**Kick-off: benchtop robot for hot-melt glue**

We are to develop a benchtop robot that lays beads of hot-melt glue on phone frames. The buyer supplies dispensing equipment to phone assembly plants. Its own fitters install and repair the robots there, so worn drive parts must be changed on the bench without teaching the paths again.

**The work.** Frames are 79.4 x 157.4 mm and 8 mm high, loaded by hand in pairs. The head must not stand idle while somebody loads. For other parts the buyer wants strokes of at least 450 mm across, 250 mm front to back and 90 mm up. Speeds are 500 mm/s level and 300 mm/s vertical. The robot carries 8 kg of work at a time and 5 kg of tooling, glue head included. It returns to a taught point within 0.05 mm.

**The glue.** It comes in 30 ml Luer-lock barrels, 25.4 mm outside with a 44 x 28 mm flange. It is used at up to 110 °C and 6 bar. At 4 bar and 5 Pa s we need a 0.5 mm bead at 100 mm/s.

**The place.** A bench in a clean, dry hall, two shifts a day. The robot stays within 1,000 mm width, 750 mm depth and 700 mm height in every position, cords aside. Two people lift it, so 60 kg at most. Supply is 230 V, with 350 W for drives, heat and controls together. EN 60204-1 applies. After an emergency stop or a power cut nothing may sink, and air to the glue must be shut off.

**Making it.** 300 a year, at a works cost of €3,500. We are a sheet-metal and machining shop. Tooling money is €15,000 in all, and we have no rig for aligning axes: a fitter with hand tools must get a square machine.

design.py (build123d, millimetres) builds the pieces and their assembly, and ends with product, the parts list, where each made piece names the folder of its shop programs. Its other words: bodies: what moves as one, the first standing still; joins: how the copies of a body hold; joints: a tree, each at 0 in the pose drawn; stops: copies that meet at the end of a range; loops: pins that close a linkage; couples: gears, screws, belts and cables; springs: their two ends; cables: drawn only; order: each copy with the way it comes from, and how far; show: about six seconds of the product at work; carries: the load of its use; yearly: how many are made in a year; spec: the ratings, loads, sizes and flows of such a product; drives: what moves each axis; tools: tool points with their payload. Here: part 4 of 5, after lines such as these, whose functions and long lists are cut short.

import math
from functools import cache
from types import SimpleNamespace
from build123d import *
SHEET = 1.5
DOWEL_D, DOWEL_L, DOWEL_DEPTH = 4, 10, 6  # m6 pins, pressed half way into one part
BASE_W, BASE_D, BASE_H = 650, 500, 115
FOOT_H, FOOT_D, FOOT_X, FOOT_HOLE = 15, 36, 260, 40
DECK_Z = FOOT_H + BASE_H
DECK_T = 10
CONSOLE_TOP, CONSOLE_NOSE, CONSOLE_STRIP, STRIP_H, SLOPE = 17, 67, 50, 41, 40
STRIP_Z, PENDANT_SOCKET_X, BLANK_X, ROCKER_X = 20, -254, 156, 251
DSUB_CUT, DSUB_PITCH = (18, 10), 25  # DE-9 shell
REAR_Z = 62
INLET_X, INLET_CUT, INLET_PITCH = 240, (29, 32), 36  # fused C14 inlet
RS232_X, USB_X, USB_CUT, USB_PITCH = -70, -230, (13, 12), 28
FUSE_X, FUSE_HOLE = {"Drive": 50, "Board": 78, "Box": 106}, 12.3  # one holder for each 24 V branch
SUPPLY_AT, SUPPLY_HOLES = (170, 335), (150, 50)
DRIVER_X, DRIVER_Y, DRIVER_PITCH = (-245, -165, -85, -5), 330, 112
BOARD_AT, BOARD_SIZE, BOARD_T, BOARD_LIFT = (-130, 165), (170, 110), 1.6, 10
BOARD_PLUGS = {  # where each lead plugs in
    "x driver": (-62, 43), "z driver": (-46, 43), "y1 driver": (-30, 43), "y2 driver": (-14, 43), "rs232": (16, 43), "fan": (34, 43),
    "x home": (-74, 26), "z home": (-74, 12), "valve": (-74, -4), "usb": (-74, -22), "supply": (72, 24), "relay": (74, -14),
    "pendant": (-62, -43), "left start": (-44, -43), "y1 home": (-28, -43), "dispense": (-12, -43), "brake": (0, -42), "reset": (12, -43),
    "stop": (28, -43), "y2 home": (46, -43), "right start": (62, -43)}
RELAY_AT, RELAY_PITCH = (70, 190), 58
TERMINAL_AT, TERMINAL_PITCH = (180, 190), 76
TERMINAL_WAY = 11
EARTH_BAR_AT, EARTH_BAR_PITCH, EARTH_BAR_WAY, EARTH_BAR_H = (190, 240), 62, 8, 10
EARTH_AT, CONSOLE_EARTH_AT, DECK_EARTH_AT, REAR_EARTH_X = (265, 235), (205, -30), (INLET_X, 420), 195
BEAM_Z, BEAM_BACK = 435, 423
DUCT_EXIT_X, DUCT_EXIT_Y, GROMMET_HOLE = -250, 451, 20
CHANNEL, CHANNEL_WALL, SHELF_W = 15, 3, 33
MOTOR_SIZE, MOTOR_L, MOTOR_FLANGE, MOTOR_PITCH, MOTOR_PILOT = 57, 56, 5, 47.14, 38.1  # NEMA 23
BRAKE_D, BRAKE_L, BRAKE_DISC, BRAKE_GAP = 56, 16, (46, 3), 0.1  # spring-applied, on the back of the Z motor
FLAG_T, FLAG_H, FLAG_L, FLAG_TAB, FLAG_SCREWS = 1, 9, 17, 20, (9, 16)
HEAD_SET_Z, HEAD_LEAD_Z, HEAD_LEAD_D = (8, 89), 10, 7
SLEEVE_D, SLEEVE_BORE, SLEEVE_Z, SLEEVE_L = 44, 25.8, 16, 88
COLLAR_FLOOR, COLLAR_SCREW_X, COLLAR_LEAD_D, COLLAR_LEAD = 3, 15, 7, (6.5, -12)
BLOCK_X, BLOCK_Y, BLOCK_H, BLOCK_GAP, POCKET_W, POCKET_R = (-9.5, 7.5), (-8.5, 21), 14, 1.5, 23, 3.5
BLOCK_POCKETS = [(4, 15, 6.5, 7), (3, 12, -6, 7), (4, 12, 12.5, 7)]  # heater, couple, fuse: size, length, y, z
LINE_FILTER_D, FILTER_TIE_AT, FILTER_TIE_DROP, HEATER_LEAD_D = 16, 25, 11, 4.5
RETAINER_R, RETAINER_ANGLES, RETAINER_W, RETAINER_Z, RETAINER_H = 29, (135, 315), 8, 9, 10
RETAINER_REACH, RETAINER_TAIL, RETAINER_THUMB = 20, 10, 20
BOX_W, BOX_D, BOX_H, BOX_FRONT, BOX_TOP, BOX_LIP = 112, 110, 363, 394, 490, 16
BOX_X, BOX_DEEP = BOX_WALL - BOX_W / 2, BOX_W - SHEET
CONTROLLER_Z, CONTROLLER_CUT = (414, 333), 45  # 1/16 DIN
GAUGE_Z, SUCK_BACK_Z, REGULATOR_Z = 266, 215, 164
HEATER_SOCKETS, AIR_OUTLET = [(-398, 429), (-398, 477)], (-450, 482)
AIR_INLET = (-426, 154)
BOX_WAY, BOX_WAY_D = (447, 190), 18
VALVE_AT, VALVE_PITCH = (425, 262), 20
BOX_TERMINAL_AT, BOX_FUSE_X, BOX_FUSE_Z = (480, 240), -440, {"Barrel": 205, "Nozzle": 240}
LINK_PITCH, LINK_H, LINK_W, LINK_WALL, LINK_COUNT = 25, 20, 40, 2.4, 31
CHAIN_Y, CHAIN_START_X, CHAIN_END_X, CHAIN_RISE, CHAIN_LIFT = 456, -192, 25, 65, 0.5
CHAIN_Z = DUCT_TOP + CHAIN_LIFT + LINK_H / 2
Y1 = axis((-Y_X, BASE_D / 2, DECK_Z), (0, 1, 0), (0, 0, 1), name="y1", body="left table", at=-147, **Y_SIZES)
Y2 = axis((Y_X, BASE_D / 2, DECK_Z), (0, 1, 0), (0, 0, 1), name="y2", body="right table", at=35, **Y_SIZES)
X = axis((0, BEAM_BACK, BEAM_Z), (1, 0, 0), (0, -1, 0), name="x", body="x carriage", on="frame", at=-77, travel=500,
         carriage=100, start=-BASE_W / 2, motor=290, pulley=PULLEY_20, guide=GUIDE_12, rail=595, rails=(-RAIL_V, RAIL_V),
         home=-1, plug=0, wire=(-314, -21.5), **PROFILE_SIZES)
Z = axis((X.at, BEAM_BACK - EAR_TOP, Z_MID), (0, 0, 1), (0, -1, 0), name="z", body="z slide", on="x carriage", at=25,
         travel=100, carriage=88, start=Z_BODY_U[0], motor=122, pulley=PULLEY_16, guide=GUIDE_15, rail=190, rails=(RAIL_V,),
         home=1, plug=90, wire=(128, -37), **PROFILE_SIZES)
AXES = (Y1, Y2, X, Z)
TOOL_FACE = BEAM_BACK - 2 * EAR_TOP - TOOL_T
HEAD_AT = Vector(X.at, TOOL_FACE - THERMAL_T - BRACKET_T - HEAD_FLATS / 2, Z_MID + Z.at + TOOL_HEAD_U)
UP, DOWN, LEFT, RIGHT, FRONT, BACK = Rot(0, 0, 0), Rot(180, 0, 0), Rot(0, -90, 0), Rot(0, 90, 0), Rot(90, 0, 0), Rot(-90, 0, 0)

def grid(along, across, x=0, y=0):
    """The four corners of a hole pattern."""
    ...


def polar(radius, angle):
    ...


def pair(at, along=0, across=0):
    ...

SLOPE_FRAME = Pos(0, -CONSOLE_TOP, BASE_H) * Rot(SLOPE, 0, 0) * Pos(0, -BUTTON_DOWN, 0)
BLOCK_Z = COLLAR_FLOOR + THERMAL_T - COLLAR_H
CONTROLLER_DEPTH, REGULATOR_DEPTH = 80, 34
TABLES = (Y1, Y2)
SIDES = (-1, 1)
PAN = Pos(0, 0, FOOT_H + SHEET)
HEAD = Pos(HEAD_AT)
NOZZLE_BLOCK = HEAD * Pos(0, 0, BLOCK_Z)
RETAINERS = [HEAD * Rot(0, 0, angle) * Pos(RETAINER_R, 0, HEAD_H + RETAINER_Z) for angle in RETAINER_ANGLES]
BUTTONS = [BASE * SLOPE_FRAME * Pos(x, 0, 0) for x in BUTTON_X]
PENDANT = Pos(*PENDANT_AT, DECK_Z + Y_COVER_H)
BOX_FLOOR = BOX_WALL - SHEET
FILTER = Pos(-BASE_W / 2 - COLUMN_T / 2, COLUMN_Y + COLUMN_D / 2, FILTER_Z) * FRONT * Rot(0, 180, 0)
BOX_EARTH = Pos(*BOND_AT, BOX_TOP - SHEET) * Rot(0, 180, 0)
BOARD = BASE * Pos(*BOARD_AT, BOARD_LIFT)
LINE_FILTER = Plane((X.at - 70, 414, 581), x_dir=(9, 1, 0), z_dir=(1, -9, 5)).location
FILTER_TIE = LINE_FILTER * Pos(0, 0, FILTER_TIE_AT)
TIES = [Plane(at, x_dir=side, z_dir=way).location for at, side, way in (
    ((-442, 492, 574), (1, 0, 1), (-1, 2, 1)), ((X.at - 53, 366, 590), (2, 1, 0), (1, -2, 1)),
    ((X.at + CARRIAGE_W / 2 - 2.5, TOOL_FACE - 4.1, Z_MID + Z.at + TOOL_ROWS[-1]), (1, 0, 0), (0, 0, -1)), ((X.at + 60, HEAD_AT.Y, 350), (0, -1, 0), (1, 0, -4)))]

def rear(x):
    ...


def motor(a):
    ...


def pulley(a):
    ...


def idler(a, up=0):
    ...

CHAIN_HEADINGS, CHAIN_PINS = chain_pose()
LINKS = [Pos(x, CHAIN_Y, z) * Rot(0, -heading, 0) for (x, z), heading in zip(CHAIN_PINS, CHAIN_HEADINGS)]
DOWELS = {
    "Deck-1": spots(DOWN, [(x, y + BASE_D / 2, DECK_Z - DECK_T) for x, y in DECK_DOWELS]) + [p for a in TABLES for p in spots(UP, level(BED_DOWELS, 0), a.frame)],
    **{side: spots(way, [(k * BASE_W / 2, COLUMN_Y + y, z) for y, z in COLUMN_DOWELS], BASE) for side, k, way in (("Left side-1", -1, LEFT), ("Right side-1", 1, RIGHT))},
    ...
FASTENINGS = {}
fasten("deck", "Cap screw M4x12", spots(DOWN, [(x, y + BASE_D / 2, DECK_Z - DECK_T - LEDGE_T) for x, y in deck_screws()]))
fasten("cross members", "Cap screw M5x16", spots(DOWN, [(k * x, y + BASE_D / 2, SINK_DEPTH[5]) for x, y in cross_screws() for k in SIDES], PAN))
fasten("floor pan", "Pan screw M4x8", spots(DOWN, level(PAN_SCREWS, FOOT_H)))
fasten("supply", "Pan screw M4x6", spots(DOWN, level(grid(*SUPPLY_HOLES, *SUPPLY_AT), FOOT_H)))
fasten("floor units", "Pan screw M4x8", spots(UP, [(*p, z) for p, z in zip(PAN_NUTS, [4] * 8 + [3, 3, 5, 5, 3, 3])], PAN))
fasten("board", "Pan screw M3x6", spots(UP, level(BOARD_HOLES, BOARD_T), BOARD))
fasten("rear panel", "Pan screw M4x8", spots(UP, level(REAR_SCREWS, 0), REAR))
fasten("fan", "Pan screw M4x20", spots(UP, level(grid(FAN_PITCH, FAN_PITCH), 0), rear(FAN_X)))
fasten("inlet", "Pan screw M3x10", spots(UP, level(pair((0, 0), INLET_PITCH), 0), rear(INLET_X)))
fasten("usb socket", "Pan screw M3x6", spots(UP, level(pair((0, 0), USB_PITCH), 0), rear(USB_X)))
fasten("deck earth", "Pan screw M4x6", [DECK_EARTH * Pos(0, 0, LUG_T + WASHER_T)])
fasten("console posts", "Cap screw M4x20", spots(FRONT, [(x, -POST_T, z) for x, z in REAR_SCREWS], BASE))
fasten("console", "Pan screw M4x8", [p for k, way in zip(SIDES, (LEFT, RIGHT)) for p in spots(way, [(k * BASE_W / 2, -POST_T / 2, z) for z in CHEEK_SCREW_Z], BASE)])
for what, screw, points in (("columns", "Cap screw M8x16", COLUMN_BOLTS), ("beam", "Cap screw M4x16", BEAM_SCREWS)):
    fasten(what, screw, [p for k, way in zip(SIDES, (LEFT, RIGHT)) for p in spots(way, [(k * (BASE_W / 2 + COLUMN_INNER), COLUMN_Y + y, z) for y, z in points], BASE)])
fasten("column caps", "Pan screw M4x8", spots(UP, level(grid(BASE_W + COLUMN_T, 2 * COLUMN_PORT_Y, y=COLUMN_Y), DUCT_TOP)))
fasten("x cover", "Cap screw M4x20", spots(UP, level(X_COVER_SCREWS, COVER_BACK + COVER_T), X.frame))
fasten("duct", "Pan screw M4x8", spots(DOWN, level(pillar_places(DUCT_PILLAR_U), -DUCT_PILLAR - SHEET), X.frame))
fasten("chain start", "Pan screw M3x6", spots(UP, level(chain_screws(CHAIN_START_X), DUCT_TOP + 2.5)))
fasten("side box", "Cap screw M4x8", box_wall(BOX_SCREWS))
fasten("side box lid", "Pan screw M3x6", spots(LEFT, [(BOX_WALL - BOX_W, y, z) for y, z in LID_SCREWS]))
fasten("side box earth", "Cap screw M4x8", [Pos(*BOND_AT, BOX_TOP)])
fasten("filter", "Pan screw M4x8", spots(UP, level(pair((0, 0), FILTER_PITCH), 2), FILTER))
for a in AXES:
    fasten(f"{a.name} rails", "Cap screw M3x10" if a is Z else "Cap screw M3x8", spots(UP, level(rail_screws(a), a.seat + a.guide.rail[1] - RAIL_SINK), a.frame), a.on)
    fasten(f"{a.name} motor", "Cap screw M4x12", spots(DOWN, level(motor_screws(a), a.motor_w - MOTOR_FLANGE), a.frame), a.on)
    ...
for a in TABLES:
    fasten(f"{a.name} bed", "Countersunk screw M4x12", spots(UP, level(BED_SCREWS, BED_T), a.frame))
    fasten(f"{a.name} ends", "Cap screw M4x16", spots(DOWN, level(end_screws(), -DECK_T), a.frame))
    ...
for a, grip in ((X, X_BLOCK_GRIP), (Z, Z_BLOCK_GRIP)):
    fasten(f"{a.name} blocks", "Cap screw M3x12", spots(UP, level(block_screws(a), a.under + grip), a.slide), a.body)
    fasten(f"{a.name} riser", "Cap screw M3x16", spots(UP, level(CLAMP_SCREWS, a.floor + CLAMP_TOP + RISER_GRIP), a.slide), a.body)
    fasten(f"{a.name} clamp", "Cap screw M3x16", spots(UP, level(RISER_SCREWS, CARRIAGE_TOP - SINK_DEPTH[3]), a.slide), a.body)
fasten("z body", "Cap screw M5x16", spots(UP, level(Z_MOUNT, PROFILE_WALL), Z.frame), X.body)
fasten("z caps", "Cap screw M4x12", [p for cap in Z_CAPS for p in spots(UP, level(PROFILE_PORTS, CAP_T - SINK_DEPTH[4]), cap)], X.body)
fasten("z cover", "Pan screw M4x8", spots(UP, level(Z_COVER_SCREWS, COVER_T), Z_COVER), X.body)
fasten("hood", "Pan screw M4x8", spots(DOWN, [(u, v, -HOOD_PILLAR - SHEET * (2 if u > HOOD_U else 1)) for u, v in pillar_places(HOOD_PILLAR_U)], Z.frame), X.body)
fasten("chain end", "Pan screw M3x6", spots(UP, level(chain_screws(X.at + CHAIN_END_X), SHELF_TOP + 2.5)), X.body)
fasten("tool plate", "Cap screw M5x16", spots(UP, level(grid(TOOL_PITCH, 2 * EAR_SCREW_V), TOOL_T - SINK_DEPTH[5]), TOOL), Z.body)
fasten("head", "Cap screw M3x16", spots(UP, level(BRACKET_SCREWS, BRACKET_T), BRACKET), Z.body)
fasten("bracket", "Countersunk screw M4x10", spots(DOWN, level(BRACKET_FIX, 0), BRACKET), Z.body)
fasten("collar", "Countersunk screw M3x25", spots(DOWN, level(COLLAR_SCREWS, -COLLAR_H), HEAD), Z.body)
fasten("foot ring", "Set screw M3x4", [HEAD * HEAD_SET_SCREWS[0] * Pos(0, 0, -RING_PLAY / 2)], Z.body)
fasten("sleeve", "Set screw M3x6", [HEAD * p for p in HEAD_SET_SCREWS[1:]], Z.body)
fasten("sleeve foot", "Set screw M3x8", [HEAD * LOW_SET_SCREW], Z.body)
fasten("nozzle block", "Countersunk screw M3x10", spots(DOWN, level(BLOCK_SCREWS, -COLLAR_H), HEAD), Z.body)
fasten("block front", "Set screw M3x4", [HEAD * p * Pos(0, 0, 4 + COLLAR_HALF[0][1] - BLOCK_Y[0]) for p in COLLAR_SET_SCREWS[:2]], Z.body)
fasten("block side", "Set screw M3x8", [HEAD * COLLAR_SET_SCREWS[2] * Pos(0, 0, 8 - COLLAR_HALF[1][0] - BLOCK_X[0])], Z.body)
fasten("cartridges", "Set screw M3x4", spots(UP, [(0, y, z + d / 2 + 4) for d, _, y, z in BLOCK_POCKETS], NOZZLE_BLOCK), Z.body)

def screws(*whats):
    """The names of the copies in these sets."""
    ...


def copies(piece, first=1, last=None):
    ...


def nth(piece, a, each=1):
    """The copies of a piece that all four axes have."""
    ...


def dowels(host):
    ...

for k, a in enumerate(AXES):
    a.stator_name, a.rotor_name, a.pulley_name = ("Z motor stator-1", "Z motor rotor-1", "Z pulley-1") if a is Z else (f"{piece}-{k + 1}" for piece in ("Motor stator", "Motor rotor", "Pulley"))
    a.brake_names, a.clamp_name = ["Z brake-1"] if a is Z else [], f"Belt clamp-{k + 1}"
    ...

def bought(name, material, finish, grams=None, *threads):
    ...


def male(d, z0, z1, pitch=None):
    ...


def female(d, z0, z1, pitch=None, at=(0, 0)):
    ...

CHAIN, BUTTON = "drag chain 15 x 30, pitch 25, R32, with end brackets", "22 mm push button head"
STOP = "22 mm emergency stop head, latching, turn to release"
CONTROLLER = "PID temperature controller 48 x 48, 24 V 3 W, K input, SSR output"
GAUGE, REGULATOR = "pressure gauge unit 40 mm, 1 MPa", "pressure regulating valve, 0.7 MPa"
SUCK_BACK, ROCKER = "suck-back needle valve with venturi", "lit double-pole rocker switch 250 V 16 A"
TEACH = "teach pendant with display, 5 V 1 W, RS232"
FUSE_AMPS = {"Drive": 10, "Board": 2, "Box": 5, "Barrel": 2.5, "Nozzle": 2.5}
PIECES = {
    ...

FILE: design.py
    "Temperature controller": bought(CONTROLLER, "PC-ABS V0", "#18181a plastic", 150),
    "Controller display": bought(CONTROLLER, "PC", "#8d8688 plastic"),
    "Controller keys": bought(CONTROLLER, "PC", "#a07f57 plastic"),
    "Gauge case": bought(GAUGE, "stainless steel", "stainless steel", 65, male(40, 0, -12, 1.5)),
    "Gauge dial": bought(GAUGE, "aluminium", "white paint"),
    "Gauge pointer": bought(GAUGE, "aluminium", "black paint"),
    "Gauge glass": bought(GAUGE, "acrylic", "clear"),
    "Gauge nut": bought("panel ring nut M40 x 1.5", "PA6", "black plastic", None, female(40, 0, 6, 1.5)),
    "Regulator": bought(REGULATOR, "aluminium", "dark grey paint", 160, male(30, -SHEET, 9, 1.5)),
    "Regulator knob": bought(REGULATOR, "acetal (POM)", "black plastic", 15),
    "Regulator ring": bought("panel ring nut M30 x 1.5", "PA6", "#c4212f plastic", None, female(30, 0, 6, 1.5)),
    "Suck back valve": bought(SUCK_BACK, "aluminium", "nickel", 50, male(12, -SHEET, 12, 1)),
    "Suck back knob": bought(SUCK_BACK, "acetal (POM)", "black plastic"),
    "Outlet union": bought("push-in bulkhead union M12 for 4 mm tube", "brass", "nickel", None, male(12, 0, -16, 1)),
    "Inlet union": bought("push-in bulkhead union M14 for 6 mm tube", "brass", "nickel", None, male(14, 0, -16, 1)),
    "Heater socket": bought("GX16 panel socket, 4 poles, 7 A", "zinc", "nickel", 12, male(16, 0, -8, 1), male(16, 2, 8, 1)),
    "Socket nut": bought("thin panel nut M16 x 1", "brass", "nickel", None, female(16, 0, 3, 1)),
    "Heater plug": bought("GX16 cable plug, 4 poles, 7 A", "zinc", "nickel", 18, female(16, 3, 8, 1)),
    "Solid state relay": bought("solid state relay 60 V DC 10 A", "PBT-GF30 V0", "black plastic", 90),
    "Air valve": bought("3/2 solenoid air valve M5, 24 V 2.5 W", "aluminium", "aluminium", 90),
    "Air filter": bought("air filter 1/4, 5 micron, with bracket and push-in fittings", "PC", "black plastic", 180),
    "Button base": bought(BUTTON, "PA6", "black plastic", None, male(22, 0, -14, 1)),
    "Button bezel": bought(BUTTON, "aluminium", "aluminium"),
    "Start button": bought(BUTTON, "PC", "#1d7d45 plastic"),
    "Dispense button": bought(BUTTON, "PC", "#d8921c plastic"),
    "Reset button": bought(BUTTON, "PC", "#7d1620 plastic"),
    "Stop base": bought(STOP, "PA6", "black plastic", None, male(22, 0, -14, 1)),
    "Stop bezel": bought(STOP, "aluminium", "aluminium"),
    "Emergency stop": bought(STOP, "PC", "#c92a3a plastic"),
    "Contact block": bought("contact block with collar, 1 NO and 1 NC, 24 V 6 A", "PA6-GF30 V0", "dark grey plastic", 28, female(22, -SHEET, -14, 1)),
    "Mains switch": bought(ROCKER, "PA6 V0", "black plastic", 12),
    "Mains rocker": bought(ROCKER, "PC V0", "#c3161c plastic"),
    "Blanking plug": bought("blanking plug 22 mm", "PA6", "white plastic"),
    "D socket": bought("DE-9 panel socket", "PBT-GF30", "nickel", None, *(female(3, -SHEET, -SHEET - 4, at=p) for p in pair((0, 0), DSUB_PITCH))),
    "Jack post": bought("D-sub jack post M3", "brass", "nickel", None, male(3, 0, -5)),
    "Pendant plug": bought("moulded DE-9 plug of the pendant cable", "PVC", "#dd7527 plastic"),
    "Pendant back": bought(TEACH, "ABS", "#c9622c plastic", 130),
    "Pendant front": bought(TEACH, "ABS", "#1e1e20 plastic", 190),
    "Pendant keypad": bought(TEACH, "PC", "#8b8d92 plastic"),
    "USB socket": bought("USB-B panel socket with M3 inserts", "PVC", "black plastic", None, *(female(3, -SHEET, -SHEET - 6, at=p) for p in pair((0, 0), USB_PITCH))),
    "Mains inlet": bought("IEC C14 inlet with line filter and fuse, 250 V 4 A", "PA6 V0", "black plastic", 70),
    "Fan": bought("fan 60 x 15, 24 V 2 W", "PBT-GF30 V0", "black plastic"),
    "Power supply": bought("enclosed power supply 230 V to 24 V 14.6 A, 350 W", "aluminium", "aluminium", 760, *(female(4, 0, 6, at=p) for p in grid(*SUPPLY_HOLES))),
    "Stepper driver": bought("microstepping driver 20 to 50 V 4.2 A, with plug-in terminals", "aluminium", "black paint", 280),
    "Stop relay": bought("power relay, 24 V 2 W coil, 30 A contact", "PBT-GF30 V0", "black plastic", 70),
    "Terminal block": bought("covered barrier terminal block, 6 ways, 25 A", "PC V0", "black plastic", 50),
    "Earth bar": bought("earth terminal bar, 6 ways", "brass", "brass"),
    **{f"{name} fuse": bought(f"panel fuse holder M12 with fuse 5 x 20, T {amps} A", "PBT-GF30 V0", "black plastic", 8, male(12, 0, -9, 1)) for name, amps in FUSE_AMPS.items()},
    "Toothed washer": bought("toothed lock washer M4, DIN 6798 A", "steel", "zinc steel"),
    "Earth lug": bought("ring terminal M4", "copper", "tin"),
}

HEAD_PIECES = ["Tool plate-1", "Thermal spacer-1", "Head bracket-1", "Heater housing-1", "Foot ring-1", "Heated sleeve-1", "Top ring-1", "Nozzle collar-1",
               "Block pad-1", "Nozzle block-1", "Nozzle-1", "Barrel heater-1", "Barrel thermocouple-1", "Nozzle heater-1", "Nozzle thermocouple-1", *copies("Thermal fuse", 1, 2),
               "Syringe-1", "Piston-1", "Air adapter-1", "Adapter seal-1", *copies("Retainer post", 1, 2), *copies("Retainer spring", 1, 2), "Cable tie-3", "Anchor tie-1"]
PENDANT_PIECES = ["Pendant back-1", "Pendant front-1", "Pendant keypad-1"]
BODIES = {
    "frame": ["Deck-1"],
    Y1.body: ["Table-1", "Fixture-1", *copies("Fixture dowel", 1, 2), "Phone frame-1"],
    Y2.body: ["Table-2", "Fixture-2", *copies("Fixture dowel", 3, 4), *copies("Phone frame", 2, 3)],
    X.body: ["Z body-1", *copies("Z cap", 1, 2), "Z cover-1", "Motor hood-1", *copies("Hood pillar", 1, 4), "Grommet-2", "Chain bracket-1",
             "Chain moving end-1", *copies("Clinch nut M3", 9, 10), "Line filter-1", "Filter tie-1", "Cable tie-2", "Profile sleeve-2"],
    Z.body: [*HEAD_PIECES],
    "rear retainer": ["Retainer-1"],
    "front retainer": ["Retainer-2"],
    "pendant": [*PENDANT_PIECES, "Pendant plug-2"],
}
for a in AXES:
    BODIES[a.on] += [a.stator_name, *a.brake_names, a.belt_name, *a.rail_names, *nth("Idler fork", a), *nth("Idler pin", a), *nth("Shim", a, 2),
                     *nth("Bearing inner ring", a, 2), *nth("Bearing spacer", a), *nth("Stop block", a, 2), *nth("Buffer", a, 2), *nth("Home sensor", a)]
    BODIES[a.body] += [a.carriage_name, *dowels(a.carriage_name), *a.block_names, a.clamp_name, *a.riser_names, *nth("Home flag", a)]
    BODIES[f"{a.name} rotor"] = [a.rotor_name, a.pulley_name]
    BODIES[f"{a.name} idler"] = [*nth("Idler", a), *nth("Bearing outer ring", a, 2)]
for what, (_, _, body) in FASTENINGS.items():
    BODIES[body] += screws(what)
BODIES |= {f"chain {k}": copies("Chain link", k) for k in range(1, LINK_COUNT + 1)}


def joined(how, host, *guests):
    return [[guest, host, how] for guest in guests]


JOINS = [
    *joined("weld", "Console-1", *copies("Console cheek", 1, 2)),  # TIG corner seams, ground flush
    *joined("press", "Floor pan-1", *copies("Standoff", 1, 6), *copies("Clinch nut M4", 1, 14), "Stud-9"),  # clinch parts lock in the sheet that they displace
    *joined("press", "Rear panel-1", "Stud-10"),
    *joined("press", "Console-1", "Stud-11"),
    *joined("weld", "Side box-1", "Side box back-1"),
    *joined("press", "Side box-1", *copies("Clinch nut M3", 1, 3), *copies("Stud", 1, 8)),
    *joined("press", "Side box back-1", *copies("Clinch nut M3", 4, 6)),
    *joined("press", "Beam duct-1", *copies("Clinch nut M3", 7, 8)),
    *joined("press", "Chain bracket-1", *copies("Clinch nut M3", 9, 10)),
    *joined("press", "Table-1", *copies("Fixture dowel", 1, 2)),
    *joined("press", "Table-2", *copies("Fixture dowel", 3, 4)),
    *(j for host in DOWELS for j in joined("press", host, *dowels(host))),
    *(j for a in AXES for j in joined("press", *nth("Idler", a), *nth("Bearing outer ring", a, 2))),
    *(j for a in AXES for j in joined("press", *nth("Idler fork", a), *nth("Idler pin", a))),
    *joined("press", "Syringe-1", "Piston-1"),  # its lip wipes the bore as the air drives it down; drawn at rest
    *joined("press", "Syringe-1", "Nozzle-1"),  # the lock's thread draws the Luer cone tight
    *joined("press", "D socket-1", "Pendant plug-1"),  # both plugs are also held by their two thumb screws
    *joined("press", "Pendant front-1", "Pendant plug-2"),
    *joined("snap", "Console-1", "Mains switch-1", "Blanking plug-1"),
    *joined("snap", "Side box-1", *copies("Temperature controller", 1, 2)),
    *joined("press", "Left column-1", "Box bush-1", "Trunk bush-1", "Duct bush-1"),
    *joined("press", "Deck-1", *copies("Deck sleeve", 1, 2)),
    *joined("press", "X beam-1", "Profile sleeve-1"),
    *joined("press", "Z body-1", "Profile sleeve-2"),
    *joined("tie", "Tool plate-1", "Anchor tie-1"),
    *joined("tie", "Line filter-1", "Filter tie-1"),  # the filter hangs in its two tubes, tied to the heater leads
    *joined("rests", "Fixture-1", "Phone frame-1"),
    *joined("rests", "Fixture-2", *copies("Phone frame", 2, 3)),
]


def xyz(place):
    return [round(v, 3) for v in place.position]


def bends(headings):
    return [b - a for a, b in zip([0, *headings], headings)]


# The rear retainer swings either way until its tip meets the tool plate.
TIP_OFF_PLATE = math.degrees(math.acos((TOOL_FACE - RETAINERS[0].position.Y) / math.hypot(RETAINER_REACH, RETAINER_W / 2)) + math.atan2(RETAINER_W / 2, RETAINER_REACH))
REAR_SWING = [round(angle - RETAINER_ANGLES[0], 1) for angle in (TIP_OFF_PLATE - 90, 270 - TIP_OFF_PLATE)]
RETAINER_BODIES = ("rear retainer", "front retainer")
JOINTS = [
    *({"name": a.name, "type": "slide", "on": a.on, "moves": a.body, "at": xyz(a.slide * Pos(0, a.rails[0], a.under)), "axis": a.along, "range": a.range} for a in AXES),
    *({"name": f"{a.name} {wheel}", "type": "hinge", "on": a.on, "moves": f"{a.name} {wheel}", "at": xyz(place(a)), "axis": a.out}
      for a in AXES for wheel, place in (("rotor", pulley), ("idler", idler))),
    *({"name": f"chain {k + 1}", "type": "hinge", "on": f"chain {k}" if k else "frame", "moves": f"chain {k + 1}", "at": xyz(LINKS[k]), "axis": [0, -1, 0],
       "range": [round(-1 - bend, 2), round(46 - bend, 2)], "limp": True} for k, bend in enumerate(bends(CHAIN_HEADINGS))),
    *({"name": body, "type": "hinge", "on": Z.body, "moves": body, "at": xyz(place), "axis": [0, 0, 1], "holds_by": [*BODIES[body], "Air adapter-1"], **more}
      for body, place, more in zip(RETAINER_BODIES, RETAINERS, ({"range": REAR_SWING}, {}))),
    {"name": "pendant", "type": "slide", "on": "frame", "moves": "pendant", "at": xyz(PENDANT), "axis": [0, 0, 1], "range": [0, 80], "loose": True},  # lifted off before Y2 runs forward
]


def put(names, way=None, travel=60):
    names = [names] if isinstance(names, str) else list(names)
    return {"put": names, **({"from": list(way), "travel": travel} if way else {})}


def along_axes(names, places, travel):
    """One step for each way that these screws or pins point."""
    ways = {}
    for name, place in zip(names, places):
        ways.setdefault(tuple(round(v, 4) + 0 for v in Plane(place).z_dir), []).append(name)
    return [put(names, way, travel) for way, names in ways.items()]


def drive_in(what):
    screw, places, _ = FASTENINGS[what]
    return along_axes(screws(what), places, int(screw.split("x")[-1]) + 30)


def pin(host):
    return along_axes(dowels(host), DOWELS[host], 2 * DOWEL_L)

def quarter_turn(step):
    """A bayonet on the head's axis."""
    return {**step, "turn": {"at": xyz(HEAD), "axis": [0, 0, 1], "angle": 90}}


def earth(k, way, travel=20):
    """The toothed washer bites a bare pad that the coating left free; the lug lies on it."""
    return [put(f"{piece}-{k}", way, travel) for piece in ("Toothed washer", "Earth lug")]


def group(name, steps, way, travel):
    return [{"group": name, "steps": steps}, put(f"@{name}", way, travel)]


def into_box(names, *moves):
    """In through the open side of the side box."""
    return {"put": names, "path": [*moves, (-BOX_W - 20, 0, 0)]}


def back(way):
    return tuple(-v for v in way)


ABOVE, BELOW, FROM_LEFT, FROM_RIGHT, FROM_FRONT, FROM_BACK = (0, 0, 1), (0, 0, -1), (-1, 0, 0), (1, 0, 0), (0, -1, 0), (0, 1, 0)
OFF_SLOPE = tuple(round(v, 4) for v in Plane(SLOPE_FRAME).z_dir)


def stop_steps(a, k):
    name, buffer_way = (f"{a.name} near stop", a.along) if k == 0 else (f"{a.name} far stop", back(a.along))
    return [*group(name, [put(nth("Stop block", a, 2)[k]), put(nth("Buffer", a, 2)[k], buffer_way, 20)], a.out, 60), *drive_in(name)]


def drive_steps(a):
    """Rails, idler, motor, belt and near stop of one module, which lies flat meanwhile."""
    outer, inner, shims = nth("Bearing outer ring", a, 2), nth("Bearing inner ring", a, 2), nth("Shim", a, 2)
    wheel = [put(nth("Idler", a)), put([outer[0], inner[0]], back(a.out)), put(nth("Bearing spacer", a), a.out), put([outer[1], inner[1]], a.out)]
    fork = [put(nth("Idler fork", a)), *group(f"{a.name} idler", wheel, a.along, 40), put(shims, a.along, 30), put(nth("Idler pin", a), a.out)]
    shaft = [put([a.stator_name, a.rotor_name, *a.brake_names]), put(a.pulley_name, a.out), *drive_in(f"{a.name} pulley")]
    riser = [put(a.riser_names, a.out), *drive_in(f"{a.name} riser")] if a.riser_names else []
    return [
        put(a.rail_names, a.out), *drive_in(f"{a.name} rails"),
        *group(f"{a.name} fork", fork, a.out, 60), *drive_in(f"{a.name} fork"),
        *group(f"{a.name} motor", shaft, back(a.out), 110), *drive_in(f"{a.name} motor"),
        put(a.clamp_name, a.out), {"put": [a.belt_name], "in_place": "wound"}, *riser,  # the belt is laid round, and its ends pushed into the slit
        *stop_steps(a, 0),
    ]


def carriage_steps(a):
    """The blocks run on toward the near stop; the far stop shuts them in."""
    flag = [put(nth("Home flag", a), a.along if a.home > 0 else back(a.along), 30), *drive_in(f"{a.name} flag")]
    return [
        put(a.block_names, a.along, a.rail + 100), put(nth("Home sensor", a), a.out), *drive_in(f"{a.name} sensor"),
        *group(f"{a.name} carriage", [put(a.carriage_name), *pin(a.carriage_name), *flag], a.out, 60), *drive_in(f"{a.name} blocks"), *drive_in(f"{a.name} clamp"),
        *stop_steps(a, 1),
    ]


def table_steps(a):
    top = [put(nth("Table", a)), put(nth("Fixture dowel", a, 2), ABOVE)]
    return [
        put(nth("Y bed", a), ABOVE), *drive_in(f"{a.name} bed"), put(nth("Deck sleeve", a), ABOVE, 30), *drive_steps(a), *carriage_steps(a),
        put(nth("Y end block", a, 2), ABOVE), *drive_in(f"{a.name} ends"), *drive_in(f"{a.name} jack"),
        put(nth("Y cover", a), ABOVE), *drive_in(f"{a.name} cover"),
        *group(f"{a.name} table", top, ABOVE, 40), *drive_in(f"{a.name} table"), put(nth("Fixture", a), ABOVE, 40), *drive_in(f"{a.name} fixture"),
    ]


NOZZLE_STEPS = [put("Nozzle block-1"), put(["Nozzle heater-1", "Nozzle thermocouple-1", "Thermal fuse-2"], FROM_RIGHT, 30), *drive_in("cartridges")]
SLEEVE_STEPS = [put("Heated sleeve-1"), put(["Barrel heater-1", "Barrel thermocouple-1", "Thermal fuse-1"], BELOW, 70), put("Foot ring-1", BELOW, 30)]
COLLAR_STEPS = [put("Nozzle collar-1"), put("Block pad-1", ABOVE, 30), *group("nozzle block", NOZZLE_STEPS, ABOVE, 30),
                *drive_in("nozzle block"), *drive_in("block front"), *drive_in("block side")]
SYRINGE_STEPS = [put("Syringe-1"), put("Piston-1", ABOVE), quarter_turn(put("Nozzle-1", BELOW, 20)),
                 {"group": "adapter", "steps": [put("Air adapter-1"), put("Adapter seal-1", BELOW, 20)]}, quarter_turn(put("@adapter", ABOVE, 30))]
HEAD_STEPS = [
    put("Heater housing-1"), *group("sleeve", SLEEVE_STEPS, ABOVE, 120), put("Top ring-1", ABOVE, 20), *drive_in("foot ring"), *drive_in("sleeve"), *drive_in("sleeve foot"),
    *group("collar", COLLAR_STEPS, BELOW, 30), *drive_in("collar"), put("Head bracket-1", FROM_BACK, 20), *drive_in("bracket"),
    *group("syringe", SYRINGE_STEPS, ABOVE, 150), *(put(copies(piece, 1, 2), ABOVE, 40) for piece in ("Retainer", "Retainer spring", "Retainer post")),
]
BOX_STEPS = [
    put("Side box-1"), put("Side box back-1", FROM_BACK, 30), put(copies("Stud", 1, 8), FROM_RIGHT, 20),
    into_box(copies("Clinch nut M3", 1, 3), (10, 0, 0), (0, 30, 0)), into_box(copies("Clinch nut M3", 4, 6), (10, 0, 0), (0, -30, 0)),
    into_box([*copies("Solid state relay", 1, 2), "Terminal block-2"], (-15, 0, 0), (0, -20, 0)), put("Air valve-1", FROM_LEFT, 130),
    put(copies("Nut M4", 1, 8), FROM_LEFT, 130), *drive_in("side box earth"), *(into_box([name], (0, 0, -20), (-20, 20, 0)) for name in ("Toothed washer-4", "Earth lug-4", "Nut M4-12")),
]
BOX_FITTINGS = [
    *(put([f"Temperature controller-{k}", *copies("Controller display", 2 * k - 1, 2 * k), f"Controller keys-{k}"], FROM_FRONT, 100) for k in (1, 2)),
    put(["Gauge case-1", "Gauge dial-1", "Gauge pointer-1", "Gauge glass-1"], FROM_FRONT), into_box(["Gauge nut-1"], (0, 40, 0)),
    into_box(["Suck back valve-1", "Suck back knob-1"], (0, 48, 0)), put("Nut M12-2", FROM_FRONT, 40),
    into_box(["Regulator-1", "Regulator knob-1"], (0, 59, 0)), put("Regulator ring-1", FROM_FRONT),
    put(["Outlet union-1", *copies("Heater socket", 1, 2)], ABOVE, 30), into_box(["Nut M12-1", *copies("Socket nut", 1, 2)], (0, 0, -18), (0, -5, 0)),
    put("Inlet union-1", FROM_BACK, 30), into_box(["Nut M14-1"], (0, -30, 0)), put(copies("Heater plug", 1, 2), ABOVE, 30),
    put(["Barrel fuse-1", "Nozzle fuse-1"], FROM_BACK, 40), into_box(copies("Nut M12", 6, 7), (0, -30, 0)),
]
PAN_STEPS = [
    put("Floor pan-1"), put([*copies("Standoff", 1, 6), *copies("Clinch nut M4", 1, 14), "Stud-9"], BELOW, 20),
    put(["Power supply-1", *copies("Stepper driver", 1, 4), "Stop relay-1", "Terminal block-1", "Earth bar-1", "Motion board-1"], ABOVE),
    *drive_in("supply"), *drive_in("floor units"), *drive_in("board"), *earth(1, ABOVE), put("Nut M4-9", ABOVE, 20),
]
REAR_STEPS = [put("Rear panel-1"), put(["Fan-1", "Mains inlet-1", "USB socket-1", "D socket-2"], FROM_FRONT, 30), *drive_in("fan"), *drive_in("inlet"),
              put([*copies("Nut M4", 13, 16), *copies("Nut M3", 1, 2)], FROM_FRONT, 60), *drive_in("usb socket"),
              put([*copies("Jack post", 3, 4), "Stud-10"], FROM_BACK, 20), *earth(2, FROM_FRONT), put("Nut M4-10", FROM_FRONT, 20),
              put([f"{name} fuse-1" for name in FUSE_X], FROM_BACK, 40), put(copies("Nut M12", 3, 5), FROM_FRONT, 40)]
BUTTON_CAPS = ("Start button-1", "Dispense button-1", "Reset button-1", "Start button-2")
CONSOLE_STEPS = [
    put("Console-1"), put("Console cheek-1", FROM_LEFT, 20), put("Console cheek-2", FROM_RIGHT, 20),
    put("Stud-11", BELOW, 20), *earth(3, ABOVE, 14), put("Nut M4-11", ABOVE, 14), put(["Stop base-1", "Stop bezel-1", "Emergency stop-1"], OFF_SLOPE, 30),
    *(put([f"Button base-{k}", f"Button bezel-{k}", cap], OFF_SLOPE, 30) for k, cap in enumerate(BUTTON_CAPS, 1)), put(copies("Contact block", 1, 5), back(OFF_SLOPE), 16),
    put(["Mains switch-1", "Mains rocker-1", "Blanking plug-1"], FROM_FRONT, 40), put("D socket-1", FROM_BACK, 20), put(copies("Jack post", 1, 2), FROM_FRONT, 20),
]
X_STEPS = [put("X beam-1"), put("Profile sleeve-1", FROM_BACK, 40), *drive_steps(X), *carriage_steps(X), put(copies("Duct pillar", 1, 6), FROM_BACK, 30), *pin("X beam-1")]
Z_STEPS = [put("Z body-1"), put("Profile sleeve-2", FROM_BACK, 40), *drive_steps(Z)]
ORDER = [
    put("Deck-1"), *pin("Deck-1"), put(["Left side-1", "Right side-1"], BELOW, 30), *drive_in("deck"), *pin("Left side-1"), *pin("Right side-1"),
    *earth(5, BELOW), *drive_in("deck earth"), *table_steps(Y1), *table_steps(Y2),
    put(copies("Cross member", 1, 2), BELOW), *drive_in("cross members"), put(copies("Foot", 1, 4), BELOW, 30), put(copies("Slot nut", 1, 12), FROM_BACK, 140),
    put("Left column-1", FROM_LEFT), drive_in("columns")[0], put(["Trunk bush-1", "Duct bush-1"], FROM_RIGHT, 45),
    *group("x module", X_STEPS, FROM_RIGHT, 30), drive_in("beam")[0], *drive_in("x jack"),  # the beam hangs on the left column's dowels; the right column closes the bridge
    put("Right column-1", FROM_RIGHT), drive_in("columns")[1], drive_in("beam")[1],
    put(copies("Cover spacer", 1, 2), FROM_FRONT), put("X cover-1", FROM_FRONT), *drive_in("x cover"),
    *group("duct", [put("Beam duct-1"), put(copies("Clinch nut M3", 7, 8), BELOW, 10), put("Grommet-1", ABOVE, 20)], FROM_BACK, 80), *drive_in("duct"),
    put(copies("Column cap", 1, 2), ABOVE, 20), *drive_in("column caps"),
    *group("z module", Z_STEPS, FROM_FRONT, 120), *drive_in("z body"), *carriage_steps(Z),
    put("Z cap-1", BELOW, 20), put("Z cap-2", ABOVE, 20), *drive_in("z caps"), *drive_in("z jack"), put("Z cover-1", FROM_FRONT), *drive_in("z cover"),
    put(copies("Hood pillar", 1, 4), FROM_BACK, 30), *group("hood", [put("Motor hood-1"), put("Grommet-2", FROM_BACK, 20)], FROM_BACK, 90),
    *group("chain bracket", [put("Chain bracket-1"), put(copies("Clinch nut M3", 9, 10), BELOW, 10)], FROM_BACK, 30), *drive_in("hood"),
    put(["Chain fixed end-1", "Chain moving end-1"], ABOVE, 30), *drive_in("chain start"), *drive_in("chain end"),
    *({"put": [link], "in_place": "opened"} for link in copies("Chain link", 1, LINK_COUNT)),  # each link's cheeks spring over the pins of the last
    put("Tool plate-1", FROM_FRONT), *drive_in("tool plate"), put("Thermal spacer-1", FROM_FRONT), *group("head", HEAD_STEPS, FROM_FRONT, 60), *drive_in("head"),
    *group("side box", BOX_STEPS, FROM_LEFT, 60), *drive_in("side box"), put("Box bush-1", FROM_LEFT, 130), *BOX_FITTINGS, put("Side box lid-1", FROM_LEFT), *drive_in("side box lid"),
    *group("floor pan", PAN_STEPS, BELOW, 60), *drive_in("floor pan"),
    *group("rear panel", REAR_STEPS, FROM_BACK, 70), *drive_in("rear panel"),
    put(copies("Console post", 1, 2), FROM_FRONT), *drive_in("console posts"), *group("console", CONSOLE_STEPS, FROM_FRONT, 60), *drive_in("console"),
    put("Air filter-1", FROM_BACK), *drive_in("filter"), put("Line filter-1", ABOVE), {"put": [*copies("Cable tie", 1, 3), "Filter tie-1", "Anchor tie-1"], "in_place": "tied"},
    put("Pendant plug-1", FROM_FRONT), *group("pendant", [put(PENDANT_PIECES), put("Pendant plug-2", FROM_FRONT)], ABOVE, 40),
    put(copies("Phone frame", 1, 3), ABOVE, 30),
]

# ---------------------------------------------------------------- leads and air lines
# A lead of several cores is drawn as one round sheath that ends at one of their terminals
BLACK_LEAD, GREY_LEAD, RED_LEAD, EARTH_LEAD = "black rubber", "#8b8d90 plastic", "#b5261e plastic", "#9db82a plastic"
BLUE_TUBE, PALE_TUBE, ORANGE_LEAD, BRAID = "#2f6fc4 plastic", "#e9e7e2 plastic", "#dd8a33 plastic", "#d8d2c0 plastic"


def station(body, at, way):
    return [body, [round(v, 2) for v in at], [round(v, 3) for v in Vector(way).normalized()]]


def laid(d, *corners, body="frame"):
    """Straight runs with round bends of four diameters, or as large as the runs allow."""
    points = [Vector(p) for p in corners]
    runs = [b - a for a, b in zip(points, points[1:])]
    halves = [0, *(math.tan(math.radians(a.get_angle(b)) / 2) for a, b in zip(runs, runs[1:])), 0]
    radii = [min(4 * d, (run.length - 1) / (a + b or 1)) for run, a, b in zip(runs, halves, halves[1:])]
    cuts = [0, *(half * min(a, b) for half, a, b in zip(halves[1:], radii, radii[1:])), 0]
    return [station(body, at, run) for k, run in enumerate(runs)
            for at in (points[k] + run.normalized() * cuts[k], points[k + 1] - run.normalized() * cuts[k + 1])]


def hung(*stretches):
    """A free lead through (body, points) stretches; a point may be a place, which also gives the way."""
    points = [(body, p) for body, ps in stretches for p in ps]
    at = [p.position if isinstance(p, Location) else Vector(p) for _, p in points]
    return [station(body, at[k], Plane(p).z_dir if isinstance(p, Location) else (at[k] - at[k - 1]).normalized() + (at[k + 1] - at[k]).normalized())
            for k, (body, p) in enumerate(points)]


def cable(d, finish, *stretches):
    return {"d": d, "finish": finish, "through": [p for stretch in stretches for p in stretch]}


def lead(d, finish, *corners, body="frame"):
    return cable(d, finish, laid(d, *corners, body=body))


def twin(*corners):
    """The red and the black core of a small 24 V load, side by side."""
    return [lead(1.4, finish, *(Vector(p) + Vector(k, k, k) / 2 for p in corners)) for k, finish in zip(SIDES, (RED_LEAD, BLACK_LEAD))]


def rise(at, z):
    """From a terminal straight up to the level at which the lead runs."""
    return [at, (*at[:2], z)]


def drop(at, z):
    return rise(at, z)[::-1]


def plug(name):
    return tuple((BOARD * Pos(*BOARD_PLUGS[name], BOARD_T + 2)).position)


def driver_terminal(a, y):
    return DRIVER_X[(X, Z, Y1, Y2).index(a)] - 31.5, DRIVER_Y + y, FOOT_H + SHEET + 18


def supply_terminal(y):
    return SUPPLY_AT[0] - 100, SUPPLY_AT[1] + y, FOOT_H + SHEET + 14


def barrier(way, y=0):
    return TERMINAL_AT[0] + TERMINAL_WAY * (way - 3.5), TERMINAL_AT[1] + y, FOOT_H + SHEET + 10


def box_barrier(way, y, x):
    """From a way of the side box's terminal block straight out toward the lid."""
    return [(out, y, BOX_TERMINAL_AT[1] + TERMINAL_WAY * (way - 3.5)) for out in (BOX_FLOOR - 10, x)]


def earth_way(way):
    return EARTH_BAR_AT[0] + EARTH_BAR_WAY * (way - 3.5), EARTH_BAR_AT[1], FOOT_H + SHEET + EARTH_BAR_H - 2


def rear_fuse(name, *points):
    return within(rear(FUSE_X[name]), *points)


def box_fuse(name, *points):
    return [(BOX_FUSE_X + x, BOX_FRONT + BOX_D + y, BOX_FUSE_Z[name] + z) for x, y, z in points]


def relay_terminal(x, y):
    return RELAY_AT[0] + x, RELAY_AT[1] + y, FOOT_H + SHEET + 34


def within(frame, *points):
    return [tuple((frame * Pos(*p)).position) for p in points]


def in_chain(y):
    return [station(f"chain {k}", (link * Pos(LINK_PITCH / 2, y - CHAIN_Y, 0)).position, Plane(link).x_dir) for k, link in enumerate(LINKS, 1)]


def column(x, low, high):
    """In at the foot of the left column and up it, from one (y, z) to another."""
    return [(-270, *low), (x, *low), (x, *high)]


def heater_lead(k, box_side, loop, arch, head_side, end):
    """From its plug it hangs in a loop behind the side box, which pays out as X runs; then it arches over Z."""
    ties, under_filter = [tie * Pos(0, 4.6 * k - 2.3, 0) for tie in TIES], FILTER_TIE * Pos(4.6 * k - 2.3, -FILTER_TIE_DROP, 0)
    return cable(HEATER_LEAD_D, BLACK_LEAD, hung(("frame", [Pos(*HEATER_SOCKETS[k], BOX_TOP + 35), box_side, ties[0], *loop]), (X.body, [*arch[:2], under_filter, ties[1], *arch[2:]]),
                                       (Z.body, [ties[2], head_side[0], ties[3], head_side[1], HEAD * Pos(end) * Pos(12, 0, 0) * LEFT, HEAD * Pos(end) * LEFT])))


CHAIN_TOP, CHAIN_OUT = CHAIN_Z + CHAIN_RISE, X.at - 8
BRAKE_LANE, MOTOR_LANE, SENSOR_LANE, AIR_LANE = (CHAIN_Y + y for y in (-9, -3, 3, 10))
MOTOR_RISE, SENSOR_RISE = DUCT_EXIT_Y - 3, DUCT_EXIT_Y + 3
Y_LEAD_W = Y1.flag_w - FLAG_H / 2 - 3  # the flag passes over its sensor's lead
SSR_X, CONTROLLER_BACK, REGULATOR_BACK = BOX_FLOOR - 24, BOX_FRONT + CONTROLLER_DEPTH, BOX_FRONT + REGULATOR_DEPTH
VALVE_X, LUG_END, LUG_UP = BOX_FLOOR - 18, 15, 3

# Rails
#   230 V 2 A: fused and filtered inlet, double-pole rocker, power supply.
#   Earth: inlet to the earth bar, and from it one wire each to supply, floor pan, rear panel, console and deck; the side box's is the third core of its lead.
#   24 V 14.6 A from the supply through three fuses in the rear panel to the terminal block, whose even ways are linked as 0 V:
#     drives, T 10 A: through the stop relay's contact along the four drivers (7 A), in 2 x 1.5 mm2;
#     board, T 2 A (0.9 A), in 2 x 0.5 mm2;
#     side box, T 5 A (3.7 A), in 3 x 1.5 mm2, to a terminal block of its own: ways 1 and 2 are linked as 24 V, 3 to 5 as 0 V, 6 is earth.
#   5 V 0.5 A and 3.3 V 0.2 A are made on the board, for the pendant, the drivers' inputs and the processor.
# Loads
#   Motors X, Z, Y1, Y2 (2.8 A): drivers 1 to 4 (4.2 A), 4 x 0.5 mm2. X runs up the left column and along the duct, Z on through the chain.
#   Z brake (7 W): a board output, beside the Z motor's lead. It holds 170 N at the belt against 59 N with the rated tool, and lets go only once the drivers are up.
#   Step and direction: board to each driver. Home sensors (24 V): board inputs, Y through the deck, X and Z beside their motor leads.
#   Emergency stop: it latches, and its NC contact lies in the feed of relay coil, brake and air valve, so it cuts the drives, brakes Z and shuts the air.
#     The board senses it, and switches them on again only at Reset.
#   Start left and right, dispense, reset: board inputs. Fan (2 W) and air valve (2.5 W): board outputs. Pendant, RS232 and USB: board ports.
#   Barrel heater (40 W): fuse T 2.5 A, upper solid state relay, plug (7 A), lead and thermal fuse, and back to 0 V; its thermocouple to the upper controller.
#   Nozzle heater (40 W): fuse T 2.5 A, lower relay, and so on likewise. This fuse also feeds both controllers (3 W each).
#   There are no encoders: the motors run open loop.
CABLES = [
    # mains and earth
    lead(6, BLACK_LEAD, (INLET_X + 8, 449.5, 77), (INLET_X + 8, 130, 77), (ROCKER_X + 8, 60, 35), (ROCKER_X + 8, -21, 35)),
    lead(6, BLACK_LEAD, (ROCKER_X - 8, -21, 35), (ROCKER_X - 8, 30, 35), (230, 100, 66), (230, 245, 66), *drop(supply_terminal(-38), 66)),
    lead(2.5, EARTH_LEAD, (INLET_X - 8, 449.5, 70), (INLET_X - 8, 410, 70), (earth_way(4)[0], 330, 57), *drop(earth_way(4), 57)),
    lead(2.5, EARTH_LEAD, *rise(earth_way(1), 56), *drop(supply_terminal(-24), 56)),
    lead(2.5, EARTH_LEAD, *rise(earth_way(2), 52), (REAR_EARTH_X, 410, 52), (REAR_EARTH_X, 440, 40), *rise((REAR_EARTH_X, BASE_D - LUG_UP, 40), FOOT_H + REAR_Z - LUG_END)),
    lead(2.5, EARTH_LEAD, *rise(earth_way(3), 92), *rise((INLET_X, DECK_EARTH_AT[1] - 12, 92), DECK_Z - DECK_T - LUG_UP - 2)),
    lead(2.5, EARTH_LEAD, *rise(earth_way(5), 46), (222, 200, 46), (CONSOLE_EARTH_AT[0], 150, 46), *drop(*within(PAN, (CONSOLE_EARTH_AT[0], CONSOLE_EARTH_AT[1] + 12, LUG_UP + 2)), 46)),
    lead(2.5, EARTH_LEAD, *rise(earth_way(6), 44), *drop(*within(PAN, (EARTH_AT[0], EARTH_AT[1] + 12, LUG_UP + 2)), 44)),
    # 24 V: in at the side tabs of the fuse holders, out at their ends
    lead(4, RED_LEAD, *rise(supply_terminal(20), 104), *drop(*rear_fuse("Board", (0, 5, -19)), 104)),
    *(lead(3, RED_LEAD, *rear_fuse(a, (-5, 0, -19)), *rear_fuse(b, (5, 0, -19))) for a, b in (("Drive", "Board"), ("Board", "Box"))),
    *(lead(3.5, RED_LEAD, *rear_fuse(name, (0, 0, -28), (0, 0, -60)), *drop(barrier(way, 8), FOOT_H + REAR_Z)) for name, way in zip(FUSE_X, (1, 3, 5))),
    lead(4, BLACK_LEAD, *rise(supply_terminal(4), 85), *drop(barrier(2, 8), 85)),
    *(lead(3, BLACK_LEAD, *rise(barrier(way, y), 44), *drop(barrier(way + 2, y), 44)) for way, y in ((2, -5), (4, -9))),
    lead(5, RED_LEAD, *rise(barrier(1), 72), *drop(relay_terminal(16, -8), 72)),
    lead(5, RED_LEAD, *rise(relay_terminal(-16, 8), 74), *drop(driver_terminal(Y2, 40), 74)),
    *(lead(5, RED_LEAD, *rise(driver_terminal(a, 33), 60), *drop(driver_terminal(b, 40), 60)) for a, b in ((Y2, Y1), (Y1, Z), (Z, X))),
    lead(3.5, RED_LEAD, *rise(barrier(3), 92), *drop(plug("supply"), 92)),
    lead(5, RED_LEAD, *rise(barrier(5), 104), (-200, 405, 104), *column(-342, (441, 75), (444, BOX_WAY[1])), (SSR_X - 11, 444, BOX_WAY[1]),
         *box_barrier(2, 472, SSR_X - 9)[::-1]),
    *(lead(2.5, finish, *box_barrier(way, 469.5, SSR_X), *box_barrier(way + 1, 481.5, SSR_X)[::-1]) for way, finish in ((1, RED_LEAD), (3, BLACK_LEAD), (4, BLACK_LEAD))),
    *twin(*rise(plug("relay"), 66), *drop(relay_terminal(-16, -8), 66)),
    *twin(*rise(plug("fan"), 95), (26, 440, 95), (26, BASE_D - 15, 95)),
    *twin(*rise(plug("valve"), 66), (-232, 250, 66), (-232, 437, 66), *column(-344, (437, 66), (452, BOX_WAY[1] + 3))[1:],
         (SSR_X + 12, 452, BOX_WAY[1] + 3), (SSR_X + 12, 452, 315), (SSR_X + 12, VALVE_AT[0] + 11, 315)),
    # controls and ports
    *(lead(d, GREY_LEAD, *within(button, (0, 0, -42), (0, 0, -58)), (button.position.X, z, z), *drop(plug(name), z))
      for button, name, d, z in zip(BUTTONS, ("left start", "dispense", "reset", "stop", "right start"), (3, 3, 3, 4, 3), (56, 46, 51, 57, 63))),
    lead(4, GREY_LEAD, (PENDANT_SOCKET_X, 12.5 - CONSOLE_STRIP, 35), (PENDANT_SOCKET_X, 15, 35), (-215, 70, 50), *drop(plug("pendant"), 50)),
    lead(3, GREY_LEAD, (RS232_X, BASE_D - 11, 77), (RS232_X, 440, 77), (RS232_X, 400, 88), *drop(plug("rs232"), 88)),
    lead(4, GREY_LEAD, (USB_X, BASE_D - 24, 77), (USB_X, 460, 77), (USB_X, 420, 94), (-240, 170, 94), *drop(plug("usb"), 94)),
    *(lead(3.5, GREY_LEAD, *rise(plug(f"{a.name} driver"), 58), *drop(driver_terminal(a, -36), 58)) for a in AXES),
    # motors
    *(lead(5, BLACK_LEAD, *rise(driver_terminal(a, 10), 71), *within(motor(a), (-66, 0, -49), (-34.5, 0, -49))) for a in TABLES),
    lead(5, BLACK_LEAD, *rise(driver_terminal(X, 10), 76), *column(-348, (420, 76), (437, BEAM_Z)), (-280, 437, BEAM_Z), *within(motor(X), (-120, 0, -49), (-34.5, 0, -49))),
    cable(5, BLACK_LEAD, laid(5, *rise(driver_terminal(Z, 10), 82), *column(-348, (426, 82), (MOTOR_RISE, BEAM_Z + 4)), (DUCT_EXIT_X - 3, MOTOR_RISE, BEAM_Z + 4),
                              (DUCT_EXIT_X - 3, MOTOR_RISE, CHAIN_Z + 9), (DUCT_EXIT_X + 30, MOTOR_LANE, CHAIN_Z + 1), (CHAIN_START_X - 10, MOTOR_LANE, CHAIN_Z)), in_chain(MOTOR_LANE),
          laid(5, (CHAIN_OUT, MOTOR_LANE, CHAIN_TOP), (X.at - 36, MOTOR_LANE, CHAIN_TOP), (X.at - 36, MOTOR_LANE, 522), (X.at + 34, MOTOR_LANE, 538), (X.at + 34, 407, 538), body=X.body)),
    cable(3, GREY_LEAD, laid(3, *rise(plug("brake"), 76), (-211, 260, 76), (-211, 426, 76), (-240, 426, 76), *column(-352.5, (426, 68), (DUCT_EXIT_Y, BEAM_Z - 7)),
                             (DUCT_EXIT_X + 3, DUCT_EXIT_Y, BEAM_Z - 7), (DUCT_EXIT_X + 3, BRAKE_LANE, CHAIN_Z + 2), (CHAIN_START_X - 10, BRAKE_LANE, CHAIN_Z)), in_chain(BRAKE_LANE),
          laid(3, (CHAIN_OUT, BRAKE_LANE, CHAIN_TOP), (X.at - 32, BRAKE_LANE, CHAIN_TOP), (X.at - 32, BRAKE_LANE, 528), (X.at + 31.5, BRAKE_LANE, 531), (X.at + 31.5, 421, 531),
               *within(motor(Z), (*polar(BRAKE_D / 2, 250), -MOTOR_L - BRAKE_L / 2 + 2)), body=X.body)),
    # home sensors
    *(lead(2.5, GREY_LEAD, *within(a.frame, (a.sensor - 3.5, a.wire[1], Y_LEAD_W), (*a.wire, Y_LEAD_W), (*a.wire, -32)), *drop(plug(f"{a.name} home"), DECK_Z - 32)) for a in TABLES),
    lead(2.5, GREY_LEAD, *rise(plug("x home"), 70), (-225, 260, 70), (-225, 431, 70), *column(-344, (431, 70), (443, BEAM_Z - 2))[1:], (X.wire[0], 443, BEAM_Z - 2),
         *within(X.frame, (*X.wire, -18), (*X.wire, SHELF_W + 1), (X.wire[0], X.wire[1] - 2, SHELF_W + 12))),
    cable(2.5, GREY_LEAD, laid(2.5, *rise(plug("z home"), 84), (-218, 260, 84), (-218, 435, 84), *column(-344, (435, 84), (SENSOR_RISE, BEAM_Z))[1:], (DUCT_EXIT_X, SENSOR_RISE, BEAM_Z),
                               (DUCT_EXIT_X, SENSOR_RISE, CHAIN_Z + 1), (DUCT_EXIT_X + 20, SENSOR_LANE, CHAIN_Z), (CHAIN_START_X - 10, SENSOR_LANE, CHAIN_Z)), in_chain(SENSOR_LANE),
          laid(2.5, (CHAIN_OUT, SENSOR_LANE, CHAIN_TOP), (X.at - 28, SENSOR_LANE, CHAIN_TOP), (X.at - 28, SENSOR_LANE, 532), (X.at + 38, SENSOR_LANE, 532), (X.at + 38, 390, 532),
               *within(Z.frame, (*Z.wire, -16), (*Z.wire, 43), (Z.sensor + 3.5, Z.wire[1] + 2, 43)), body=X.body)),
    # heating
    *(lead(2.5, RED_LEAD, *box_barrier(way, 485, SSR_X - 15), *box_fuse(name, (20, -19, 0), (5, -19, 0))) for way, name in enumerate(BOX_FUSE_Z, 1)),
    lead(2.5, RED_LEAD, *box_fuse("Barrel", (0, -28, 0), (0, -40, 0), (-18, -40, 25)), *rise((-458, 498, 290), 370), (SSR_X - 4, 498, 370), *rise((SSR_X + 8, 488, 382), CONTROLLER_Z[0] - 17)),
    lead(2.5, RED_LEAD, *box_fuse("Nozzle", (2, -28, 0), (2, -40, 0), (6, -34, 45)), *rise((SSR_X + 8, 488, 298), CONTROLLER_Z[1] - 17)),
    lead(1.4, RED_LEAD, *box_fuse("Nozzle", (-2, -28, 2), (-2, -35, 2), (-2, -35, 25)), *rise((BOX_X - 8, 484, 300), CONTROLLER_Z[1] - 14), (BOX_X - 8, CONTROLLER_BACK, CONTROLLER_Z[1] - 14)),
    lead(1.4, BLACK_LEAD, *box_barrier(5, 484, BOX_X), (BOX_X, 484, CONTROLLER_Z[1] - 14), (BOX_X, CONTROLLER_BACK, CONTROLLER_Z[1] - 14)),
    *twin(*((BOX_X - 3, y, z) for y, z in ((CONTROLLER_BACK, CONTROLLER_Z[1] - 8), (484, CONTROLLER_Z[1] - 8), (484, CONTROLLER_Z[0] - 14), (CONTROLLER_BACK, CONTROLLER_Z[0] - 14)))),
    *(lead(2.5, BLACK_LEAD, *box_barrier(way, 490, x), (x, 494.5, 280), (x, 494.5, z), *rise((socket[0], socket[1] + 3.5, z + 6), BOX_TOP - 14))
      for way, x, z, socket in zip((3, 4), (SSR_X - 18, SSR_X - 10), (442, 450), HEATER_SOCKETS)),
    lead(2.5, EARTH_LEAD, *box_barrier(6, 474, SSR_X - 3), *rise((SSR_X - 3, 445, 300), 440), *within(BOX_EARTH, (0, 40, LUG_UP), (0, LUG_END, LUG_UP))),
    *(lead(3.5, GREY_LEAD, (SSR_X, 490, z - 8), (BOX_X + 8, 490, z - 8), (BOX_X + 8, CONTROLLER_BACK, z - 8)) for z in CONTROLLER_Z),
    lead(3, RED_LEAD, *rise((SSR_X + 8, 458, CONTROLLER_Z[1] + 17), 360), *rise((SSR_X + 8, 432, 385), 440), *rise((HEATER_SOCKETS[0][0] + 2, HEATER_SOCKETS[0][1], 460), BOX_TOP - 14)),
    lead(3, RED_LEAD, (SSR_X + 4, 488, CONTROLLER_Z[0] + 17), (SSR_X + 4, 488, 444), *rise((HEATER_SOCKETS[1][0] + 2, HEATER_SOCKETS[1][1], 464), BOX_TOP - 14)),
    *(lead(2.5, BRAID, (x, CONTROLLER_BACK, z + 10), (x, 490, z + 10), (x, 490, 452), *rise((socket[0] - 3, socket[1], 456), BOX_TOP - 14))
      for x, z, socket in zip((BOX_X - 8, BOX_X - 16), CONTROLLER_Z, HEATER_SOCKETS[::-1])),
    heater_lead(1, (-414, 482, 552), [(-460, 548, 556), (-446, 550, 490), (-418, 548, 290), (-375, 535, 290), (-345, 528, 410)],
                [(X.at - 80, 492, 500), (X.at - 74, 450, 549), (X.at - 46, 322, 611), (X.at - 14, 295, 620), (X.at + 36, 272, 580)],
                [(X.at + 40, 256, 425), (X.at + 58, HEAD_AT.Y, 320)], (19, 0, HEAD_LEAD_Z)),
    heater_lead(0, (-410, 442, 547), [(-456, 545, 552), (-436, 543, 500), (-410, 530, 300), (-370, 520, 300), (-340, 515, 420)],
                [(X.at - 127, 496, 505), (X.at - 98, 450, 547), (X.at - 23, 334, 617), (X.at + 20, 303, 630), (X.at + 58, 276, 580)],
                [(X.at + 45, 256, 425), (X.at + 57, HEAD_AT.Y, 303)], (POCKET_W / 2, *COLLAR_LEAD)),
    lead(1, BRAID, *within(HEAD, (19, 1, 10), (13, 11, 10), (0, 18.5, 10), (0, 18.5, SLEEVE_Z)), body=Z.body),
    *(lead(1.6, BRAID, *within(HEAD, *corners), body=Z.body) for corners in (
        [(22, 0, 10), (17.5, 0, 10), (17.5, 0, SLEEVE_Z)], [(19, -1, 10), (13, -11, 10), (-1, -18, 10), (-1, -18, SLEEVE_Z)],
        [(1, -18, SLEEVE_Z), (1, -18, 12), (12, -12, 12), (17, -2, 11), (17, -2, SLEEVE_Z)])),
    *(lead(d, BRAID, *within(HEAD, (POCKET_W / 2, *COLLAR_LEAD), (BLOCK_X[1] + 2.8, y, BLOCK_Z + z), (BLOCK_X[1], y, BLOCK_Z + z)), body=Z.body)
      for d, (_, _, y, z) in zip((1.2, 0.8, 1.2), BLOCK_POCKETS)),
    lead(1.2, BRAID, *within(NOZZLE_BLOCK, *((BLOCK_X[1] + x, BLOCK_POCKETS[k][2], BLOCK_POCKETS[k][3] + 1.3) for x, k in ((0, 0), (2.8, 0), (2.8, 2), (0, 2)))), body=Z.body),
    # air: filter, regulator, gauge, suck-back valve, solenoid valve, chain, line filter, syringe
    lead(6, BLUE_TUBE, *within(FILTER, (20, -33, 48)), (AIR_INLET[0], 538, AIR_INLET[1]), (AIR_INLET[0], BOX_FRONT + BOX_D + 8, AIR_INLET[1])),
    lead(6, BLUE_TUBE, (AIR_INLET[0], BOX_FRONT + BOX_D - 16, AIR_INLET[1]), (AIR_INLET[0], REGULATOR_BACK, AIR_INLET[1])),
    lead(4, BLUE_TUBE, (BOX_X - 10, REGULATOR_BACK, REGULATOR_Z + 10), (BOX_X - 10, 462, REGULATOR_Z + 10), (BOX_X, 462, GAUGE_Z), (BOX_X, BOX_FRONT + 36, GAUGE_Z)),
    lead(4, BLUE_TUBE, (BOX_X + 10, REGULATOR_BACK, REGULATOR_Z + 10), (BOX_X + 10, 453, REGULATOR_Z + 10), (BOX_X, 453, SUCK_BACK_Z - 6), (BOX_X, BOX_FRONT + 40, SUCK_BACK_Z - 6)),
    lead(4, BLUE_TUBE, (BOX_X + 10, REGULATOR_BACK, REGULATOR_Z - 10), (BOX_X + 10, 475, REGULATOR_Z - 10), (BOX_X + 16, 475, VALVE_AT[1]), (BOX_X + 16, 435, VALVE_AT[1]), (VALVE_X, 435, VALVE_AT[1])),
    lead(4, BLUE_TUBE, (BOX_X + 9, 426, SUCK_BACK_Z + 8), (BOX_X + 26, 426, SUCK_BACK_Z + 8), (BOX_X + 18, 426, VALVE_AT[1]), (VALVE_X, 426, VALVE_AT[1])),
    lead(4, BLUE_TUBE, (VALVE_X, 418, VALVE_AT[1]), (VALVE_X - 17, 418, VALVE_AT[1]), (VALVE_X - 17, 424, 296), (AIR_OUTLET[0], 450, 296), (*AIR_OUTLET, 350), (*AIR_OUTLET, BOX_TOP - 16)),
    cable(4, BLACK_LEAD, hung(("frame", [Pos(*AIR_OUTLET, BOX_TOP + 8), (-451, 487, 545), (-432, 508, 580), (-398, 530, 586), (-332, 545, 553), (-275, 505, 510),
                                         Pos(CHAIN_START_X - 34, AIR_LANE, CHAIN_Z) * RIGHT])), in_chain(AIR_LANE),
          hung((X.body, [Pos(CHAIN_OUT, AIR_LANE, CHAIN_TOP) * LEFT, (X.at - 48, AIR_LANE, 556), (X.at - 70, 443, 563), LINE_FILTER, LINE_FILTER * Pos(0, 0, 28), LINE_FILTER * Pos(0, 0, 56)]))),
